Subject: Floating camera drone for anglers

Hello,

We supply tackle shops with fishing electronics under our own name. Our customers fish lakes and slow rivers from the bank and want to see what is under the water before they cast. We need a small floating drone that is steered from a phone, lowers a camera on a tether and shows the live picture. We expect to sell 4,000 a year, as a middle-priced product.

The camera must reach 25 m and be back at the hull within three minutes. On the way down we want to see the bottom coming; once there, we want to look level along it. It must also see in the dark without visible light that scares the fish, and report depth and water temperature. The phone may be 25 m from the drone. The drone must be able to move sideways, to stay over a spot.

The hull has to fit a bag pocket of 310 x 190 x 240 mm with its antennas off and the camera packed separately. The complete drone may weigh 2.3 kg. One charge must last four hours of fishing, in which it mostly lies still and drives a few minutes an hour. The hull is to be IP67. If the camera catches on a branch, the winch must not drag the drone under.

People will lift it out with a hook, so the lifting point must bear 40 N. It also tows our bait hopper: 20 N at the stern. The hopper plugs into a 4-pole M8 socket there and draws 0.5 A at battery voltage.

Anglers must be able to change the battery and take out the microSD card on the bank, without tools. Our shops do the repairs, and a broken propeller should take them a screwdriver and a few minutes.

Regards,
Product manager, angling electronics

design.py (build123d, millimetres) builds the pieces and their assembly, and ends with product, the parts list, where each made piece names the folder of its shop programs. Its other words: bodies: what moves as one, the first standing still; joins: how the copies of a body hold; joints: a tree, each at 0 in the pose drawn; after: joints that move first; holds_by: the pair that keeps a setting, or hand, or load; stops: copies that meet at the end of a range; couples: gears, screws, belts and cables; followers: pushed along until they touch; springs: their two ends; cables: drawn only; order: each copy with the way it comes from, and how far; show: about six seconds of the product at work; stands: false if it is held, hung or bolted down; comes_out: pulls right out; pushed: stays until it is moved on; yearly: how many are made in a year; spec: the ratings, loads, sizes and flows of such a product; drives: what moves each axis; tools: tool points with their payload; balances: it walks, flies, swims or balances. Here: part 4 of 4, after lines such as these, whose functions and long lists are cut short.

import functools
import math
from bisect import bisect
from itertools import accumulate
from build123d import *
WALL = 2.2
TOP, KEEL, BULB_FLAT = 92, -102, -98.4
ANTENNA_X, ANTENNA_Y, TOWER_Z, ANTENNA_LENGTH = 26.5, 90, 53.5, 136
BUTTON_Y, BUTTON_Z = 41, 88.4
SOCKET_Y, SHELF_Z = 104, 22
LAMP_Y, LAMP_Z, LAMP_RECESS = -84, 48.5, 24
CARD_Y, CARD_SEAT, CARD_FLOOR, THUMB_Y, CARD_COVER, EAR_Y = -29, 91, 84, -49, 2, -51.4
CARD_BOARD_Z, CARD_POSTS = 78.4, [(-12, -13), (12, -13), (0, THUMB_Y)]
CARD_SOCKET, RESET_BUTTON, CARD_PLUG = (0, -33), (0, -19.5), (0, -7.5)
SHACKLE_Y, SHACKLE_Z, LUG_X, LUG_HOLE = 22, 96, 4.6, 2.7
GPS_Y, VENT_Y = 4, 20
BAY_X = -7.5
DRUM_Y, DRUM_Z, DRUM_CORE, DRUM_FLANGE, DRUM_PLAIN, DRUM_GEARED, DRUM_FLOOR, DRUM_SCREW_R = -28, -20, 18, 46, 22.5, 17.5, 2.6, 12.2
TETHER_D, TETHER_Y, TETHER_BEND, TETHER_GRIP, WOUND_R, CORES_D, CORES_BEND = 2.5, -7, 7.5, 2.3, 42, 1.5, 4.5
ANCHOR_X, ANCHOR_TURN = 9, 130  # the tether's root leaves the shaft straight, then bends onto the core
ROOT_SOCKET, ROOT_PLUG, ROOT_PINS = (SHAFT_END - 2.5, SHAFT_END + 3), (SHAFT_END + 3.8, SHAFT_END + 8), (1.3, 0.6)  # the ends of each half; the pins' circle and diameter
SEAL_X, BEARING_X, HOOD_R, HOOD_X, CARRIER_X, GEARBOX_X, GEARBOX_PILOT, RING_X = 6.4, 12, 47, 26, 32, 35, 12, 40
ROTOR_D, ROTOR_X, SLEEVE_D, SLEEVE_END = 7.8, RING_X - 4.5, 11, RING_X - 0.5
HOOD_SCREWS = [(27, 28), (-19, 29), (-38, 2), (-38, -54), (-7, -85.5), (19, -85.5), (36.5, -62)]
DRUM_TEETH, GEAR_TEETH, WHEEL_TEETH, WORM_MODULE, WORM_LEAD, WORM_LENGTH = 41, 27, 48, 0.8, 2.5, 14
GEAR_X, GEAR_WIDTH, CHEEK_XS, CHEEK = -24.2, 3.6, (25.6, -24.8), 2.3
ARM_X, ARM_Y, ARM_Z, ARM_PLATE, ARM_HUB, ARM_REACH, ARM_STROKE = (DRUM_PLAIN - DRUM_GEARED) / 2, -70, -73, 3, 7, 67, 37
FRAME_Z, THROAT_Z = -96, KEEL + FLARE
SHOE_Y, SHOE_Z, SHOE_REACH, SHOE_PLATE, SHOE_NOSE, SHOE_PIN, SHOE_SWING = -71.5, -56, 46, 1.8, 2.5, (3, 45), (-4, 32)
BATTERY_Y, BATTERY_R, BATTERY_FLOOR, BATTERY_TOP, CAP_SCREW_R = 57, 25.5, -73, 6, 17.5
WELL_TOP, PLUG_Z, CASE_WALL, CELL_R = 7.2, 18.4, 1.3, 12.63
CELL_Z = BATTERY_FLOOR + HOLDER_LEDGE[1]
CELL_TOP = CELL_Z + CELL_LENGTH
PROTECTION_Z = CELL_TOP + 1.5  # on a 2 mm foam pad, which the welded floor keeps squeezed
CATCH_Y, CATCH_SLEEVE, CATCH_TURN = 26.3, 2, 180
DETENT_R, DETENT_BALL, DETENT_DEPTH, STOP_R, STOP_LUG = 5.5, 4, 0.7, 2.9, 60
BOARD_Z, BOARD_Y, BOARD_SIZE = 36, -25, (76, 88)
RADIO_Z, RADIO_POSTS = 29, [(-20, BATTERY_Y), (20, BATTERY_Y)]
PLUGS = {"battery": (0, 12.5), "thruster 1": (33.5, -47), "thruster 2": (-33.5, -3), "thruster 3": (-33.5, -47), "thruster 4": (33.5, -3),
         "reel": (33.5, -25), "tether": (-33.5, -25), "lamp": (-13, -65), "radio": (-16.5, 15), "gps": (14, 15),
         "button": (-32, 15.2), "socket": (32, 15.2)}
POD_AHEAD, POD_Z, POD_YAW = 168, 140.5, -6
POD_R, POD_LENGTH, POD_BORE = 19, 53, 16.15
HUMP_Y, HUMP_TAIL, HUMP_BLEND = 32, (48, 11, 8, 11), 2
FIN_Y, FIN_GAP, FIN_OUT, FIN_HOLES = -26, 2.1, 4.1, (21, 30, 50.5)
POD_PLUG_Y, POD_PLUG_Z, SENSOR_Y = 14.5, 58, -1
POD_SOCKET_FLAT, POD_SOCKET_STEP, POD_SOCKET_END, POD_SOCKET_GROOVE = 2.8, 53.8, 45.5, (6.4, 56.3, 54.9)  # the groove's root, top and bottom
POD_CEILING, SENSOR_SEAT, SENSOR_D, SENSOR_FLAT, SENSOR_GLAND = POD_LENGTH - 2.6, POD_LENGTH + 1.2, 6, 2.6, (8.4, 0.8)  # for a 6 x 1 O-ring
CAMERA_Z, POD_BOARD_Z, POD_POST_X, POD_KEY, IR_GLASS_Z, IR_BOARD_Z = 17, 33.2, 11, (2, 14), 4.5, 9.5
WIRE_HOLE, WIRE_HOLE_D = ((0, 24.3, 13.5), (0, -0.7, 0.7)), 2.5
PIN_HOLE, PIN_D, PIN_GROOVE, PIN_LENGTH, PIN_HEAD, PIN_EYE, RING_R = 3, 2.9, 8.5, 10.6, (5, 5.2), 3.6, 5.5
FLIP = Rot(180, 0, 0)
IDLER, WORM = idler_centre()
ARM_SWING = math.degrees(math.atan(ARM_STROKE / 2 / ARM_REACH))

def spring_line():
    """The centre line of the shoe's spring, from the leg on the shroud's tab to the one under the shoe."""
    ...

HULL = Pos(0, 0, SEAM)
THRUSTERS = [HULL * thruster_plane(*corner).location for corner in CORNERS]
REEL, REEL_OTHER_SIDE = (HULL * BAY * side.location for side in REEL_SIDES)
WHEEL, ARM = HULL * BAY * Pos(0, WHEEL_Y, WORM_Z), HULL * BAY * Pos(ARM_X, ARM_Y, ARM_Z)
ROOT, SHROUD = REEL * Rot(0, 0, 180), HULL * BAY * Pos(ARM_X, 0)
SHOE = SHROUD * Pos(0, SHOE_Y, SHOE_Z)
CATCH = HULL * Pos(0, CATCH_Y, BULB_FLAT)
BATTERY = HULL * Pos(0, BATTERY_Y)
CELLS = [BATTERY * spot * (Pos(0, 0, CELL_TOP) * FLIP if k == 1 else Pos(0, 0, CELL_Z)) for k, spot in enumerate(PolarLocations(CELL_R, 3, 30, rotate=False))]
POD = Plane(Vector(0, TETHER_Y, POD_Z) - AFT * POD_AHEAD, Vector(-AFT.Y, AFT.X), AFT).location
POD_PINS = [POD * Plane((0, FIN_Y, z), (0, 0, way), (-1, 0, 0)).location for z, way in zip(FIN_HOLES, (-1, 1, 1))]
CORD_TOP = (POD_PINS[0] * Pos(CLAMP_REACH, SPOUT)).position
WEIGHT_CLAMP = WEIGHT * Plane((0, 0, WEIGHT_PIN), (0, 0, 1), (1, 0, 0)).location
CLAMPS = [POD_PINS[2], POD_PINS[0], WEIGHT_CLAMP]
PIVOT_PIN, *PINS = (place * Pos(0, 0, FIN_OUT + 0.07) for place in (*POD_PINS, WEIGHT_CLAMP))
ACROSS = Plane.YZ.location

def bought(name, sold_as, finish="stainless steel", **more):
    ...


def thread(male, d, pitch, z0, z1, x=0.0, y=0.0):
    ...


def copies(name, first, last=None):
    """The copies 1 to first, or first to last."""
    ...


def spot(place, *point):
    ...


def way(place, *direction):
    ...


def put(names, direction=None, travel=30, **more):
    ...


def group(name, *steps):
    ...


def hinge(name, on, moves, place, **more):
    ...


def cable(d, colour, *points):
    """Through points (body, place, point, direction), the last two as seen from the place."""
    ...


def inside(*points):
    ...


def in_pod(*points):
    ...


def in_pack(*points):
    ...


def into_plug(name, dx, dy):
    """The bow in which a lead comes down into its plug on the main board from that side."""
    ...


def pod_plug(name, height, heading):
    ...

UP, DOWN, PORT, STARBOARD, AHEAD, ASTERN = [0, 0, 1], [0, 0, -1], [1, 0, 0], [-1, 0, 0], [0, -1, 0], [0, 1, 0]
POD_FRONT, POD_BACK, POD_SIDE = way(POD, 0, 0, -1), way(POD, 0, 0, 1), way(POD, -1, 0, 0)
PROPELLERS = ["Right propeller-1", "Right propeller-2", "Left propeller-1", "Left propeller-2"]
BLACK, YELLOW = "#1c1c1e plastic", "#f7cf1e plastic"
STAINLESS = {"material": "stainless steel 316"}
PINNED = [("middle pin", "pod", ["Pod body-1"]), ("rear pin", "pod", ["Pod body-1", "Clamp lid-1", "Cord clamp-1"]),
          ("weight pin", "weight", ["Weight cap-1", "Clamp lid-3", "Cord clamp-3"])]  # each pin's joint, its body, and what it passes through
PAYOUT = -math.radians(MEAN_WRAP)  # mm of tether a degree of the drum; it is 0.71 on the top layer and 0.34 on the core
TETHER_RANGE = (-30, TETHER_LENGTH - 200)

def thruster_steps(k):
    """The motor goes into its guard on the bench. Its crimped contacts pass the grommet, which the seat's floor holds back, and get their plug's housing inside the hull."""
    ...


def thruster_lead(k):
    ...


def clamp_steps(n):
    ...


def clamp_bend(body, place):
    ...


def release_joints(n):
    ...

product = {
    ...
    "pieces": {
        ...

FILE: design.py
        **bought("Cell", "lithium-ion cell 21700, 3.6 V 4800 mAh, 20 A", "blue plastic", grams=69, material="steel DC01"),
        **bought("Nickel strip", "nickel-clad copper strip 8 x 0.15 x 28, 20 A", "nickel", material="copper"),
        **bought("Cell insulator", "self-adhesive fish-paper insulating ring for 21700 cells, 9 x 20 x 0.7", "green", material="card"),
        **bought("Cell pad", "self-adhesive foam pad 30 x 2", "black", material="foam"),
        **bought("Protection board", "3S lithium protection and balancing board with thermistor, 20 A", "green", grams=6, material="FR4"),
        **bought("Camera", "1080p network camera module with 10/100 Ethernet port, 1/2.8 inch, 2.7 mm lens, 5 V 1 W", "black", grams=11, material="FR4"),
        **bought("Camera spacer", "self-retaining nylon spacer 2.4 x 4 x 15", "white plastic", material="PA6"),
        **bought("Infrared glass", "glass window 13 x 1.5", "clear", material="glass"),
        **bought("Depth sensor", "gel-filled pressure and temperature sensor in a flanged M6 bulkhead body, 30 bar, 3.3 V", "black", grams=1.5, **STAINLESS,
                 threads=[thread(True, SENSOR_D, 0.75, POD_CEILING - 3, POD_LENGTH)]),
        **bought("Sensor nut", "panel nut M6x0.75", "nickel", grams=0.4, material="brass C360", threads=[thread(False, SENSOR_D, 0.75, 0, 2)]),
        **bought("Pod socket", "sealed M8 panel socket with flatted shank and O-ring groove, 6 pins, IP68", BLACK, grams=3, material="PA6-GF30", threads=[thread(True, 8, 1, POD_PLUG_Z + 1.5, POD_PLUG_Z + 7)]),
        **bought("Tether plug", "overmoulded M8 cable plug, 6 pins, IP68", BLACK, grams=3, material="PA6-GF30", threads=[thread(False, 8, 1, POD_PLUG_Z + 1.5, POD_PLUG_Z + 7.3)]),
        **bought("Split ring", "split ring 12 x 0.8", **STAINLESS),
        **bought("Lead core", "lead bullet sinker 16 x 48, 100 g", "grey", grams=100),
    },
    "bodies": {
        "hull": ["Lower shell-1"],
        **{f"propeller {n}": [PROPELLERS[n - 1], f"Thruster rotor-{n}", f"Rotor clip-{n}", *copies("Propeller screw", 2 * n - 1, 2 * n),
                              *copies("Motor bearing inner ring", 2 * n - 1, 2 * n)] for n in (1, 2, 3, 4)},
        "drum": ["Drum shaft-1", "Tether potting-1", "Drum half-1", "Geared drum half-1", *copies("Drum screw", 3), "Wound tether-1", "Coupler-1", "Gearmotor shaft-1",
                 "Slip ring rotor-1", "Rotor sleeve-1", "Root socket-1", "Root plug-1", *copies("Drum bearing inner ring", 2)],
        "idler": ["Idler gear-1"], "worm": ["Worm shaft-1", "Worm-1", "Worm gear-1"], "cam": ["Cam wheel-1"], "arm": ["Guide arm-1", "Follower pin-1"],
        "shoe": ["Pressure shoe-1"], "shackle": ["Shackle-1", "Shackle pin-1"], "catch": ["Battery catch-1"], "catch ball": ["Plunger ball-1"],
        "socket cap": ["Socket cap-1"], "thumb screw": ["Thumb screw-1"], "card cover": ["Card cover-1", "Card cover O-ring-1"],
        "battery": ["Battery case-1", "Battery floor-1", "Battery cap-1", *copies("Battery screw", 3), *copies("Cell", 3), *copies("Nickel strip", 4),
                    *copies("Cell insulator", 3), *copies("Cell holder", 2), "Cell pad-1", "Protection board-1", "Battery socket-1", "Battery nut-1", "Battery O-ring-1"],
        **{body: [f"{name}-{n}" for name in ("Cord clamp", "Clamp lid", "Clamp screw")] for n, body in enumerate(("tether clamp", "cord clamp", "weight clamp"), 1)},
        "pod": ["Pod body-1", "Pod window-1", "Window O-ring-1", "Pod bezel-1", *copies("Bezel screw", 4), "Lens shroud-1", "Camera-1",
                *copies("Camera spacer", 2), "Pod board-1", *copies("Camera screw", 2), "Lamp insert-1", "Insert O-ring-1", *copies("Insert screw", 2), "Infrared glass-1",
                "Infrared board-1", "Depth sensor-1", "Sensor O-ring-1", "Sensor nut-1", "Pod socket-1", "Socket O-ring-1", "Tether plug-1", "Pivot pin-1", "Pin clip-1"],
        **{body: [copy] for n, (name, *_) in enumerate(PINNED, 1) for body, copy in ((name, f"Release pin-{n}"), (f"{name} ball", f"Pin ball-{n}"))},
        "front ring": ["Split ring-1"], "rear ring": ["Split ring-2"],
        "weight": ["Weight case-1", "Lead core-1", "Weight cap-1", *copies("Weight screw", 3)],
    },
    # The pod's socket is bonded on the dry side of its O-ring, only against the pull of unplugging.
    "joins": [
        ["Buckle pin-1", "Lower shell-1", "press"], ["Thread insert-1", "Upper shell-1", "press"], ["Lamp reflector-1", "Upper shell-1", "glue"],
        ["Lamp lens-1", "Lamp reflector-1", "glue"], ["Lamp board-1", "Lamp reflector-1", "glue"], ["GPS module-1", "Upper shell-1", "glue"],
        ["Hull plug-1", "Lower shell-1", "glue"], *([f"Antenna boot-{n}", f"Antenna-{n}", "press"] for n in (1, 2)),
        *([f"Lead grommet-{n}", "Lower shell-1", "press"] for n in (1, 2, 3, 4)),
        *([f"Motor bearing outer ring-{j}", f"Thruster stator-{(j + 1) // 2}", "press"] for j in range(1, 9)),
        *([f"Drum bearing outer ring-{n}", f"Bearing carrier-{n}", "press"] for n in (1, 2)),
        *([f"Shaft seal-{n}", f"Bearing carrier-{n}", "press"] for n in (1, 2)),
        *([name, "Drum shaft-1", "glue"] for name in ("Tether potting-1", "Root socket-1")), *(["Rotor sleeve-1", name, "glue"] for name in ("Root plug-1", "Slip ring rotor-1")),
        ["Main gasket-1", "Lower shell-1", "press"], ["Shoe pin-1", "Drum shroud-1", "press"],
        ["Housing gasket-1", "Reel housing-1", "press"], ["Vent hose-1", "Reel housing-1", "press"], ["Vent hose-1", "Upper shell-1", "press"],
        *([clip, "Vent hose-1", "clamp"] for clip in copies("Hose clip", 2)),
        ["Follower pin-1", "Guide arm-1", "press"], ["Worm-1", "Worm shaft-1", "glue"], ["Catch plunger-1", "Stern cover-1", "press"],
        ["Battery floor-1", "Battery case-1", "weld"], ["Battery socket-1", "Battery case-1", "glue"],
        *([f"Nickel strip-{strip}", f"Cell-{cell}", "weld"] for strip, cell in ((4, 1), (1, 1), (1, 2), (2, 2), (2, 3), (3, 3))),
        *([name, f"Cell-{n}", "glue"] for n in (1, 2, 3) for name in (f"Cell insulator-{n}", *copies("Cell holder", 2))),
        ["Cell pad-1", "Cell-2", "glue"], ["Protection board-1", "Cell pad-1", "glue"], ["Battery socket-1", "Protection board-1", "solder"],
        ["Lens shroud-1", "Camera-1", "glue"], ["Infrared glass-1", "Lamp insert-1", "glue"],
        ["Infrared board-1", "Lamp insert-1", "glue"], ["Pod socket-1", "Pod body-1", "glue"],
    ],
    "joints": [
        *(hinge(f"thruster {n}", "hull", f"propeller {n}", place) for n, place in enumerate(THRUSTERS, 1)),
        hinge("reel", "hull", "drum", REEL, range=[mm / PAYOUT for mm in reversed(TETHER_RANGE)]),
        hinge("guide idler", "hull", "idler", REEL * Pos(IDLER.X, IDLER.Y, GEAR_X + GEAR_WIDTH / 2)),
        hinge("guide worm", "hull", "worm", REEL * Pos(WORM)),
        hinge("guide cam", "hull", "cam", WHEEL),
        hinge("tether guide", "hull", "arm", ARM * Pos(0, 0, ARM_HUB / 2), range=[-ARM_SWING, ARM_SWING]),
        hinge("pressure shoe", "hull", "shoe", SHOE * ACROSS, range=list(SHOE_SWING)),
        # The pod floats up from the tether's slack end while its weight lies on the bottom; otherwise it hangs plumb
        {"name": "tether", "type": "cord", "on": "hull", "moves": "tether clamp", "at": spot(HULL, 0, TETHER_Y, THROAT_Z), "axis": DOWN, "range": list(TETHER_RANGE)},
        hinge("pod swing", "tether clamp", "pod", POD_PINS[2], range=[0, 90], holds_by="load"),
        hinge("cord clamp swing", "pod", "cord clamp", POD_PINS[0], range=[0, 90], holds_by="load"),
        *(joint for n in (1, 2, 3) for joint in release_joints(n)),
        *(hinge(name, pin, name, place * Pos(0, 0, PIN_EYE) * ACROSS, slack=True) for name, (pin, *_), place in zip(("front ring", "rear ring"), PINNED, PINS)),
        # The weight's cord has a fixed length and only goes slack
        {"name": "weight cord", "type": "cord", "on": "cord clamp", "moves": "weight clamp", "at": list(CORD_TOP), "axis": DOWN, "range": [-10, 0]},
        hinge("weight swing", "weight clamp", "weight", WEIGHT_CLAMP, range=[-60, 60], holds_by="load"),
        hinge("shackle", "hull", "shackle", HULL * Pos(0, SHACKLE_Y, SHACKLE_Z) * ACROSS, range=[-15, 188], holds_by="hand"),
        {"name": "thumb screw", "type": "screw", "on": "hull", "moves": "thumb screw", "at": spot(HULL, 0, THUMB_Y, CARD_SEAT), "axis": UP, "pitch": 0.4,
         "range": [0, 4500], "comes_out": True},
        {"name": "card cover", "type": "slide", "on": "hull", "moves": "card cover", "at": spot(HULL, 0, CARD_Y, CARD_SEAT), "axis": UP, "range": [0, 6],
         "comes_out": True, "holds_by": ["Card cover O-ring-1", "Upper shell-1"], "after": {"thumb screw": 4500}},
        {"name": "socket cap", "type": "slide", "on": "hull", "moves": "socket cap", "at": spot(HULL, 0, SOCKET_Y, SHELF_Z), "axis": UP, "range": [0, 80],
         "comes_out": True, "holds_by": ["Socket cap-1", "Stern socket-1"]},  # pushed on, not screwed on
        hinge("battery catch", "hull", "catch", CATCH * FLIP, range=[0, CATCH_TURN], holds_by=["Plunger ball-1", "Battery catch-1"]),
        {"name": "catch ball", "type": "slide", "on": "hull", "moves": "catch ball", "at": spot(CATCH, DETENT_R, 0, 1), "axis": UP, "range": [-0.2, 0.8]},
        {"name": "battery", "type": "slide", "on": "hull", "moves": "battery", "at": list(BATTERY.position), "axis": DOWN, "range": [0, 115],
         "comes_out": True, "holds_by": "hand", "after": {"battery catch": CATCH_TURN}},  # the catch holds it, and the hand once that is open
    ],
    "couples": [
        {"follows": "tether", "drive": "reel", "ratio": PAYOUT, "drum": "Wound tether-1"},
        {"follows": "guide idler", "drive": "reel", "ratio": -DRUM_TEETH / GEAR_TEETH, "between": ["Idler gear-1", "Geared drum half-1"]},
        {"follows": "guide worm", "drive": "guide idler", "ratio": -1, "between": ["Worm gear-1", "Idler gear-1"]},
        {"follows": "guide cam", "drive": "guide worm", "ratio": 1 / WHEEL_TEETH, "between": ["Cam wheel-1", "Worm-1"]},
    ],
    "followers": [
        {"joint": "tether guide", "between": ["Follower pin-1", "Cam wheel-1"], "pushed": True},
        {"joint": "pressure shoe", "between": ["Pressure shoe-1", "Wound tether-1"], "toward": 1},
        {"joint": "catch ball", "between": ["Plunger ball-1", "Battery catch-1"], "toward": -1},
        *({"joint": f"{name} ball", "between": [f"Pin ball-{n}", *eyes], "toward": 1} for n, (name, _, eyes) in enumerate(PINNED, 1)),
    ],
    "springs": [{"copy": "Shoe spring-1", "from": ["hull", spot(SHOE * ACROSS, *spring_line()[0] @ 0)], "to": ["shoe", spot(SHOE * ACROSS, *spring_line()[-1] @ 1)]}],
    "stops": [{"joint": "battery catch", "at": at, "between": ["Battery catch-1", "Stern cover-1"]} for at in (0, CATCH_TURN)],

    "drives": [
        *({"joint": f"thruster {n}", "by": [f"Thruster stator-{n}", f"Thruster rotor-{n}"], "rated": 0.02, "peak": 0.035, "speed": 30000, "brake": False} for n in (1, 2, 3, 4)),
        {"joint": "reel", "by": ["Gearmotor-1", "Gearmotor shaft-1"], "rated": 0.5, "peak": 0.7, "speed": 360, "brake": True},
    ],
    "tools": [{"on": "Pod window-1", "at": spot(POD, 0, 0, -6), "payload_kg": 0}],
    "balances": True,  # it floats upright and 5 degrees by the stern, with its seam 4 mm under water, or 8 while the weight hangs
    "stands": False,
    # Supply. Battery: three cells in series, 10.8 V, 20 A through its protection board, which taps each cell, 16 AWG leads and the hull plug; then an XT30 plug,
    #   a 15 A fuse and the main switch transistor. The power button turns that transistor on and the controller holds it; at a second press it lets go, which cuts every drive.
    # 10.8 V rail, 9.7 A rated and 14.6 A at every peak together: four DRV10983 drivers (1.85 A, 3 A peak), each to a thruster by a 3 A plug and a three-core lead;
    #   a DRV8870 bridge (0.72 A, 1 A peak) to the gearmotor, whose lead also carries its Hall encoder; the pod through a 350 mA resettable fuse, slip ring and
    #   tether (0.3 A, 7.7 ohm; a short at its end draws 1.4 A); the stern socket (0.5 A); the 5 V rail (0.8 A).
    # The controller sets the bridge's limit by the layer on the drum (0.53 A on top, 0.34 A on the core), so the tether never pulls over 8 N against 12 N of reserve buoyancy.
    #   It reads the motor's current to find the pod at the keel, which zeroes its count of turns, and stops paying out when the pod's depth stops following.
    # 5 V rail, 1.5 A, from a TPS5430: radio module, GPS and compass, bow lamp. 3.3 V rail, 0.3 A: controller, gyroscope, encoder.
    # In the pod a 5 V regulator feeds the camera and, through a transistor, the seven infrared lamps; a 3.3 V one feeds the depth sensor.
    "cables": [
        cable(TETHER_D, "black", *inside(((BAY_X + ARM_X, DRUM_Y + WOUND_R - 1.5, DRUM_Z - 8), (0, -0.2, -1)), ((BAY_X + ARM_X, ARM_Y + 71, ARM_Z + 2), (0.04, -0.3, -1)),
                                         ((0, TETHER_Y, THROAT_Z), DOWN))),
        cable(TETHER_D, "black", ("hull", HULL, (0, TETHER_Y, THROAT_Z), DOWN), ("tether clamp", Pos(0, TETHER_Y, 0), (0, 0, POD_Z + FIN_Y + 32), DOWN),
              ("tether clamp", POD, (0, FIN_Y, POD_AHEAD - 36), (0, 0, -1)), clamp_bend("tether clamp", CLAMPS[0])[0]),
        *(cable(TETHER_GRIP, "black", *clamp_bend(body, place)) for body, place in zip(("tether clamp", "cord clamp", "weight clamp"), CLAMPS)),
        cable(TETHER_D, "black", clamp_bend("tether clamp", CLAMPS[0])[1],
              ("pod", POD, (0, -10, 69.4), (0, 0.25, 1)), ("pod", POD, (0, 1.5, 91), (0, 1, 0)), ("pod", POD, (0, POD_PLUG_Y, POD_PLUG_Z + 17.5), (0, 0, -1))),
        cable(TETHER_D, "black", clamp_bend("cord clamp", CLAMPS[1])[1], clamp_bend("weight clamp", WEIGHT_CLAMP)[0]),
        cable(TETHER_GRIP, "black", *(("drum", ROOT * Pos(ANCHOR_X, -TETHER_BEND) * Rot(0, 0, -turn), (0, TETHER_BEND, 0), (-1, 0, 0)) for turn in (ANCHOR_TURN, ANCHOR_TURN / 2, 0)),
              ("drum", ROOT, (CORES_BEND, 0, 0), (-1, 0, 0))),
        cable(CORES_D, "black", ("drum", ROOT, (CORES_BEND, 0, 0), (-1, 0, 0)), ("drum", ROOT, (0, 0, -CORES_BEND), DOWN), ("drum", ROOT, (0, 0, -ROOT_SOCKET[0]), DOWN)),
        cable(CORES_D, "grey", *(("drum", REEL_OTHER_SIDE, (0, 0, z), UP) for z in (ROOT_PLUG[1], ROTOR_X))),
        *(thruster_lead(k) for k in range(4)),
        cable(2.4, "grey", ("hull", REEL_OTHER_SIDE, (-7.75, 0, RING_X + 12), (-1, 0, 0)), *inside(((-56, -26, 14), (0.15, 0, 1))), *into_plug("tether", -8, 0)),
        cable(2.6, "red", ("hull", REEL, (-6, 69, GEARBOX_X + 12), (0, 1, 0)), *inside(((42, 50, -4), UP), ((52, 20, 14), (0.1, -1, 0.2))), *into_plug("reel", 8, 0)),
        cable(4, "red", *inside(((0, BATTERY_Y - 4.5, PLUG_Z + WALL + 4.2), AHEAD), ((0, 48.5, PLUG_Z + WALL + 4.2), AHEAD), ((0, 36.5, BOARD_Z + 0.8), UP), ((0, 36.5, BOARD_Z + 18), UP),
                                ((0, 24.5, BOARD_Z + 30), AHEAD), ((*PLUGS["battery"], BOARD_Z + 18), DOWN))),
        cable(2.4, "white", *inside(((-14, BATTERY_Y - 15, RADIO_Z + 2.4), AHEAD)), *into_plug("radio", 0, 8)),
        # The leads from the upper shell lie in loops, so that it lifts far enough to reach their plugs.
        cable(2, "white", *inside(((8, GPS_Y + 8, TOP - WALL - 6.6), DOWN), ((18, -4, 69), AHEAD), ((27, -16, 66), PORT), ((36, -4, 62), ASTERN), ((25, 15, 57), STARBOARD),
                                  ((*PLUGS["gps"], BOARD_Z + 7), DOWN))),
        cable(2.4, "white", *inside(((*CARD_PLUG, CARD_BOARD_Z - 3.6), DOWN), ((3, -19, 61), AHEAD), ((12, -28, 57), PORT), ((21, -18, 53), ASTERN), ((22, 22, 49), (0, 1, -0.3)),
                                    ((14, BATTERY_Y - 15, RADIO_Z + 2.4), (-0.2, 1, -0.3)))),
        cable(1.4, "red", *inside(((0, LAMP_Y + 9.6, LAMP_Z - 1), ASTERN), ((-1, -50, 52), ASTERN), ((-9, -41, 54), STARBOARD), ((-17, -50, 54), AHEAD),
                                  ((*PLUGS["lamp"], BOARD_Z + 7), DOWN))),
        cable(2, "red", *inside(((0, BUTTON_Y, BUTTON_Z - 16), DOWN), ((-10, 26, 62), (-0.4, -1, 0)), ((-12, -8, 59), AHEAD), ((-20, -17, 57), STARBOARD), ((-28, -8.5, 55), (-0.1, 1, 0)),
                                ((*PLUGS["button"], BOARD_Z + 7), DOWN))),
        cable(2, "black", *inside(((0, SOCKET_Y, SHELF_Z - 11), DOWN), ((14, 98, 2), (1, -0.5, 0)), ((36, 66, 14), (0, -1, 0.5))), *into_plug("socket", 0, 8)),
        *(cable(1.2, "black", *inside(((s * ANTENNA_X, ANTENNA_Y, TOWER_Z - 10), DOWN), ((s * 27, 80, 35), AHEAD), ((s * 27, 56, 43), AHEAD), ((s * 18, 47, 44), (-s, 0, 0)),
                                      ((s * 10, 56, 40), ASTERN), ((s * 19, BATTERY_Y + 12, RADIO_Z + 1.8), (s * 0.6, 0.3, -0.7)))) for s in (1, -1)),
        # The pack's leads and taps run from the strips to the protection board, on which its socket stands.
        cable(2, "black", *in_pack(((13.6, -10, CELL_Z), UP), ((15.8, -9.2, PROTECTION_Z), UP))),
        cable(2, "red", *in_pack(((6, 19, CELL_TOP + 1.1), (-1, 0.4, 0.2)), ((-3, 21.2, CELL_TOP + 3), (-1, -0.1, 0.2)), ((-11, 15, CELL_TOP + 3.6), (-0.5, -1, 0)))),
        cable(0.8, "white", *in_pack(((0, 10.3, CELL_Z - 0.42), (0, 1, 0)), ((0, 14, CELL_Z - 0.42), (0, 1, 0)), ((0, 17, CELL_Z + 2.6), UP), ((0, 17, PROTECTION_Z), UP))),
        cable(0.8, "white", *in_pack(((-13.5, 8.6, CELL_TOP + 0.45), (-0.8, 0.6, 0.1)), ((-15.6, 10.2, PROTECTION_Z), (-0.6, 0.45, 0.6)))),
        # The pod's leads lie in loops that reach the barrel's mouth, where they are plugged. The lamps' wires are threaded bare and soldered to their board.
        cable(1.2, "red", *in_pod(((0, HUMP_Y, IR_BOARD_Z + 1.8), (0, -1, 0.15)), WIRE_HOLE, ((0, 15.3, 22.5), WIRE_HOLE[1]), ((-5.5, 7.5, 25), (-0.6, -1, 0)), ((-7, 0, 23.8), (0, -1, -0.2)),
                                  ((0, -6, 22.6), PORT), ((7, 0, 22.8), (0, 1, 0.1)), ((3.6, 8, 25), (-0.8, 0.6, 0.45))), pod_plug("lamps", -2.9, UP)),
        cable(1.6, "white", ("pod", POD, (0, -8, CAMERA_Z + 1.2), UP), pod_plug("camera", -2.9, UP)),
        cable(1.2, "black", *in_pod(((0, POD_PLUG_Y - 2, POD_SOCKET_END), DOWN), ((-4, 7.5, 41.2), (-0.6, -1, 0)), ((-6.5, -5, 44), (0, -1, 0)), ((0, -11, 44), PORT), ((6.5, -5, 44), (0, 1, 0)),
                                    ((4.5, 3.5, 42.5), (-0.6, 1, -0.2))), pod_plug("tether", 4.1, DOWN)),
        cable(1, "white", *in_pod(((0, SENSOR_Y, POD_CEILING - 3), DOWN), ((0, 4, 43.4), (0, 1, 0)), ((4, 9, 45), (1, 0, 0.3)), ((7.5, 3, 46.5), (0, -1, 0)), ((3, -7, 46.5), (-1, -0.2, 0)),
                                  ((-4, -2, 46), (0, 1, -0.3)), ((-1.5, 2.6, 42.6), (1, 0, -0.4)), ((2.2, -1, 41.2), (0, -1, -0.1))), pod_plug("sensor", 4.1, DOWN)),
    ],
    "order": [
        put("Lower shell-1"), *(step for k in range(4) for step in thruster_steps(k)), put("Hull plug-1", UP, 20), put(copies("Plug screw", 2), UP),
        # The tether's root goes through the bare shaft and gets its socket. With the socket down, resin is injected at the collar's flat until it shows round the jacket.
        group("spool", put("Drum shaft-1"), put("Root socket-1", STARBOARD, 10), put("Tether potting-1", in_place="poured"),
              put("Geared drum half-1", STARBOARD, 40), put("Drum half-1", PORT, 40), put(copies("Drum screw", 3), PORT), put("Wound tether-1", in_place="wound")),
        group("drive side", put("Bearing carrier-1"), put(["Gearmotor-1", "Gearmotor shaft-1"], PORT), put(copies("Gearmotor screw", 2), STARBOARD, 15), put("Coupler-1", STARBOARD),
              put(["Drum bearing inner ring-1", "Drum bearing outer ring-1"], STARBOARD, 15), put("Shaft seal-1", STARBOARD, 10), put("Carrier O-ring-1", STARBOARD)),
        group("idle side", put("Bearing carrier-2"), put(["Drum bearing inner ring-2", "Drum bearing outer ring-2"], PORT, 15), put("Shaft seal-2", PORT, 10), put("Carrier O-ring-2", PORT)),
        # The root's plug mates as the slip ring goes on, and no loose lead lies in the carrier.
        group("slip ring", put("Rotor sleeve-1"), put("Root plug-1", STARBOARD, 20), put(["Slip ring-1", "Slip ring rotor-1"], STARBOARD, 10)),
        group("reel", put("Reel housing-1"), put("@spool", DOWN, 90), put("@drive side", PORT, 40), put(copies("Carrier screw", 3), PORT, 15),
              put("@idle side", STARBOARD, 40), put(copies("Carrier screw", 4, 6), STARBOARD, 15), put("@slip ring", STARBOARD), put(copies("Slip ring screw", 2), STARBOARD, 15),
              put("Housing gasket-1", DOWN)),
        group("arm", put("Guide arm-1"), put("Follower pin-1", UP, 10)),
        group("guide", put("Guide frame-1"), put("Worm-1", UP), put("Worm gear-1", UP, 40), put("Worm shaft-1", PORT, 65),
              put("Cam wheel-1", UP), put("Guide washer-1", UP), put("Guide screw-1", UP), put("@arm", UP), put("Guide washer-2", UP), put("Guide screw-2", UP),
              put("Idler gear-1", UP), put("Idler pin-1", PORT, 12), put("Idler clip-1", AHEAD, 8)),
        group("shroud", put("Drum shroud-1"), put("Pressure shoe-1", path=[[0, 13, 4], [0, 0, 40]]), put("Shoe spring-1", DOWN, 20), put("Shoe pin-1", PORT, 50)),
        # The tether's plug drops through the shroud's window and the open outlet; fairlead, frame and fork then go round the tether from the side.
        group("fairlead", put("Fairlead-1"), put("Fairlead-2", AHEAD, 10)), put("@fairlead", UP, 100), put("@guide", UP, 100), put(copies("Keel screw", 2), DOWN, 20),
        put("@shroud", UP, 100), put(copies("Shroud screw", 2), UP, 90), put("@reel", UP, 100), put(copies("Housing screw", len(HOOD_SCREWS)), UP, 90),
        put("Main board-1", UP), put(copies("Main board screw", 4), UP), put("Radio module-1", UP), put(copies("Radio screw", 2), UP), put("Main gasket-1", UP, 50),
        group("vent", put("Vent hose-1"), put("Hose clip-1", PORT, 10), put("Hose clip-2", UP, 10)), put("@vent", path=[[-9, 0, 0], [0, 0, 60]]),
        # The hose goes on the upper shell's nipple while that shell lies open beside the hull; the shell is then turned over, and its leads are plugged under its rim.
        group("top", put("Upper shell-1"), put("Thread insert-1", UP, 10), put("Lamp reflector-1", AHEAD, 40), put("Lamp lens-1", AHEAD, 40), put("Lamp board-1", path=[[0, 4, 0], [0, 0, -60]]),
              put("GPS module-1", DOWN, 95), put("Card board-1", DOWN, 90), put(copies("Card board screw", 3), DOWN, 90),
              put("Power button-1", UP), put("Button nut-1", DOWN, 90), put(copies("Antenna base", 2), DOWN, 70), put(copies("Antenna nut", 2), UP),
              put("Stern socket-1", UP), put("Socket nut-1", DOWN), put("Shackle-1", UP), put("Shackle pin-1", PORT, 20)),
        put("@top", UP, 60), put(copies("Flange screw", 16), DOWN, 14), put("Tow buckle-1", ASTERN), put("Buckle pin-1", PORT),
        put("Stern cover-1", DOWN, 70), put(["Catch plunger-1", "Plunger ball-1"], DOWN, 10), put(copies("Cover screw", 2), DOWN, 50),
        # The cells are welded and wired as an open block with the socket on its board. The block goes into the case, and the floor is welded on last.
        *(group(f"cell {n}", put(f"Cell-{n}"), put(f"Cell insulator-{n}", way(place, 0, 0, 1), 10)) for n, place in enumerate(CELLS, 1)),
        group("protection", put("Protection board-1"), put("Battery socket-1", UP, 10)),
        group("block", put("Cell holder-1"), *(put(f"@cell {n}", UP) for n in (1, 2, 3)), put("Cell holder-2", UP), put(["Nickel strip-1", "Nickel strip-3"], DOWN),
              put(["Nickel strip-2", "Nickel strip-4"], UP), put("Cell pad-1", UP), put("@protection", UP)),
        group("pack", put("Battery case-1"), put("@block", DOWN, 95), put("Battery nut-1", UP, 10), put("Battery floor-1", DOWN, 10), put("Battery O-ring-1", UP),
              put("Battery cap-1", DOWN), put(copies("Battery screw", 3), DOWN)),
        put("@pack", DOWN, 120), put("Battery catch-1", DOWN), put("Catch sleeve-1", DOWN), put("Catch screw-1", DOWN),
        group("lid", put("Card cover-1"), put("Card cover O-ring-1", DOWN, 10)), put("@lid", UP), put("Thumb screw-1", UP),
        put("Socket cap-1", UP), put(copies("Antenna", 2), UP), put(copies("Antenna boot", 2), UP, ANTENNA_LENGTH + 5),
        *(clamp_steps(n) for n in (1, 2, 3)),
        group("lamp", put("Lamp insert-1"), put("Infrared glass-1", POD_FRONT, 10), put("Insert O-ring-1", POD_BACK, 10), put("Infrared board-1", POD_BACK, 10)),
        group("window", put("Pod window-1"), put("Window O-ring-1", POD_BACK, 10)),
        group("stack", put("Camera-1"), put(copies("Camera screw", 2), POD_FRONT, 35), put(copies("Camera spacer", 2), POD_BACK, 30), put("Pod board-1", POD_BACK, 15)),
        group("socket", put("Pod socket-1"), put("Socket O-ring-1", POD_FRONT, 15)), group("sensor", put("Depth sensor-1"), put("Sensor O-ring-1", POD_FRONT, 10)),
        group("camera pod", put("Pod body-1"), put("@socket", POD_BACK, 20), put("@sensor", POD_BACK, 20), put("Sensor nut-1", POD_FRONT, 55),
              put("@lamp", POD_FRONT, 15), put(copies("Insert screw", 2), POD_FRONT, 10),
              put("@stack", POD_FRONT, 50), put("Lens shroud-1", POD_FRONT, 10), put("@window", POD_FRONT, 10), put("Pod bezel-1", POD_FRONT, 10), put(copies("Bezel screw", 4), POD_FRONT, 15),
              put("@clamp 1", DOWN, 15), put("@clamp 2", DOWN, 15), put("Pivot pin-1", POD_SIDE, 15), put("Pin clip-1", UP, 5),
              *(put([f"Release pin-{n}", f"Pin ball-{n}"], POD_SIDE, 15) for n in (1, 2)), put(copies("Split ring", 2), in_place="opened"), put("Tether plug-1", POD_BACK, 15)),
        put("@camera pod", AHEAD, 60),
        group("sinker", put("Weight case-1"), put("Lead core-1", UP, 55), put("Weight cap-1", UP), put(copies("Weight screw", 3), UP, 20),
              put("@clamp 3", UP, 15), put(["Release pin-3", "Pin ball-3"], POD_SIDE, 15)),
        put("@sinker", AHEAD, 40),
    ],
    "show": [
        {"move": {"thruster 1": 1440, "thruster 2": -1440, "thruster 3": -1440, "thruster 4": 1440, "reel": 50}, "seconds": 1.5, "steady": True},
        {"light": True, "seconds": 0.5},
        {"move": {"thruster 1": 2880, "thruster 2": 0, "thruster 3": 0, "thruster 4": 2880, "pod swing": 90, "reel": -400}, "seconds": 2.5},
        {"move": {"thruster 1": 4320, "thruster 2": -1440, "thruster 3": -1440, "thruster 4": 4320, "pod swing": 0, "reel": 0}, "seconds": 2},
    ],
    # The reel's torque goes into the tether. The guide takes only the tether's side pull.
    "spec": {"grams": 2000, "volts": 10.8, "watts": 11, "run_hours": 4, "ip": 67,
             "loads": [{"joint": "reel", "newton_metres": 0.5}, {"joint": "tether guide", "newtons": 5.5}, {"on": "Shackle-1", "newtons": 40, "way": UP},
                       {"on": "Tow buckle-1", "newtons": 20, "way": ASTERN}]},
}
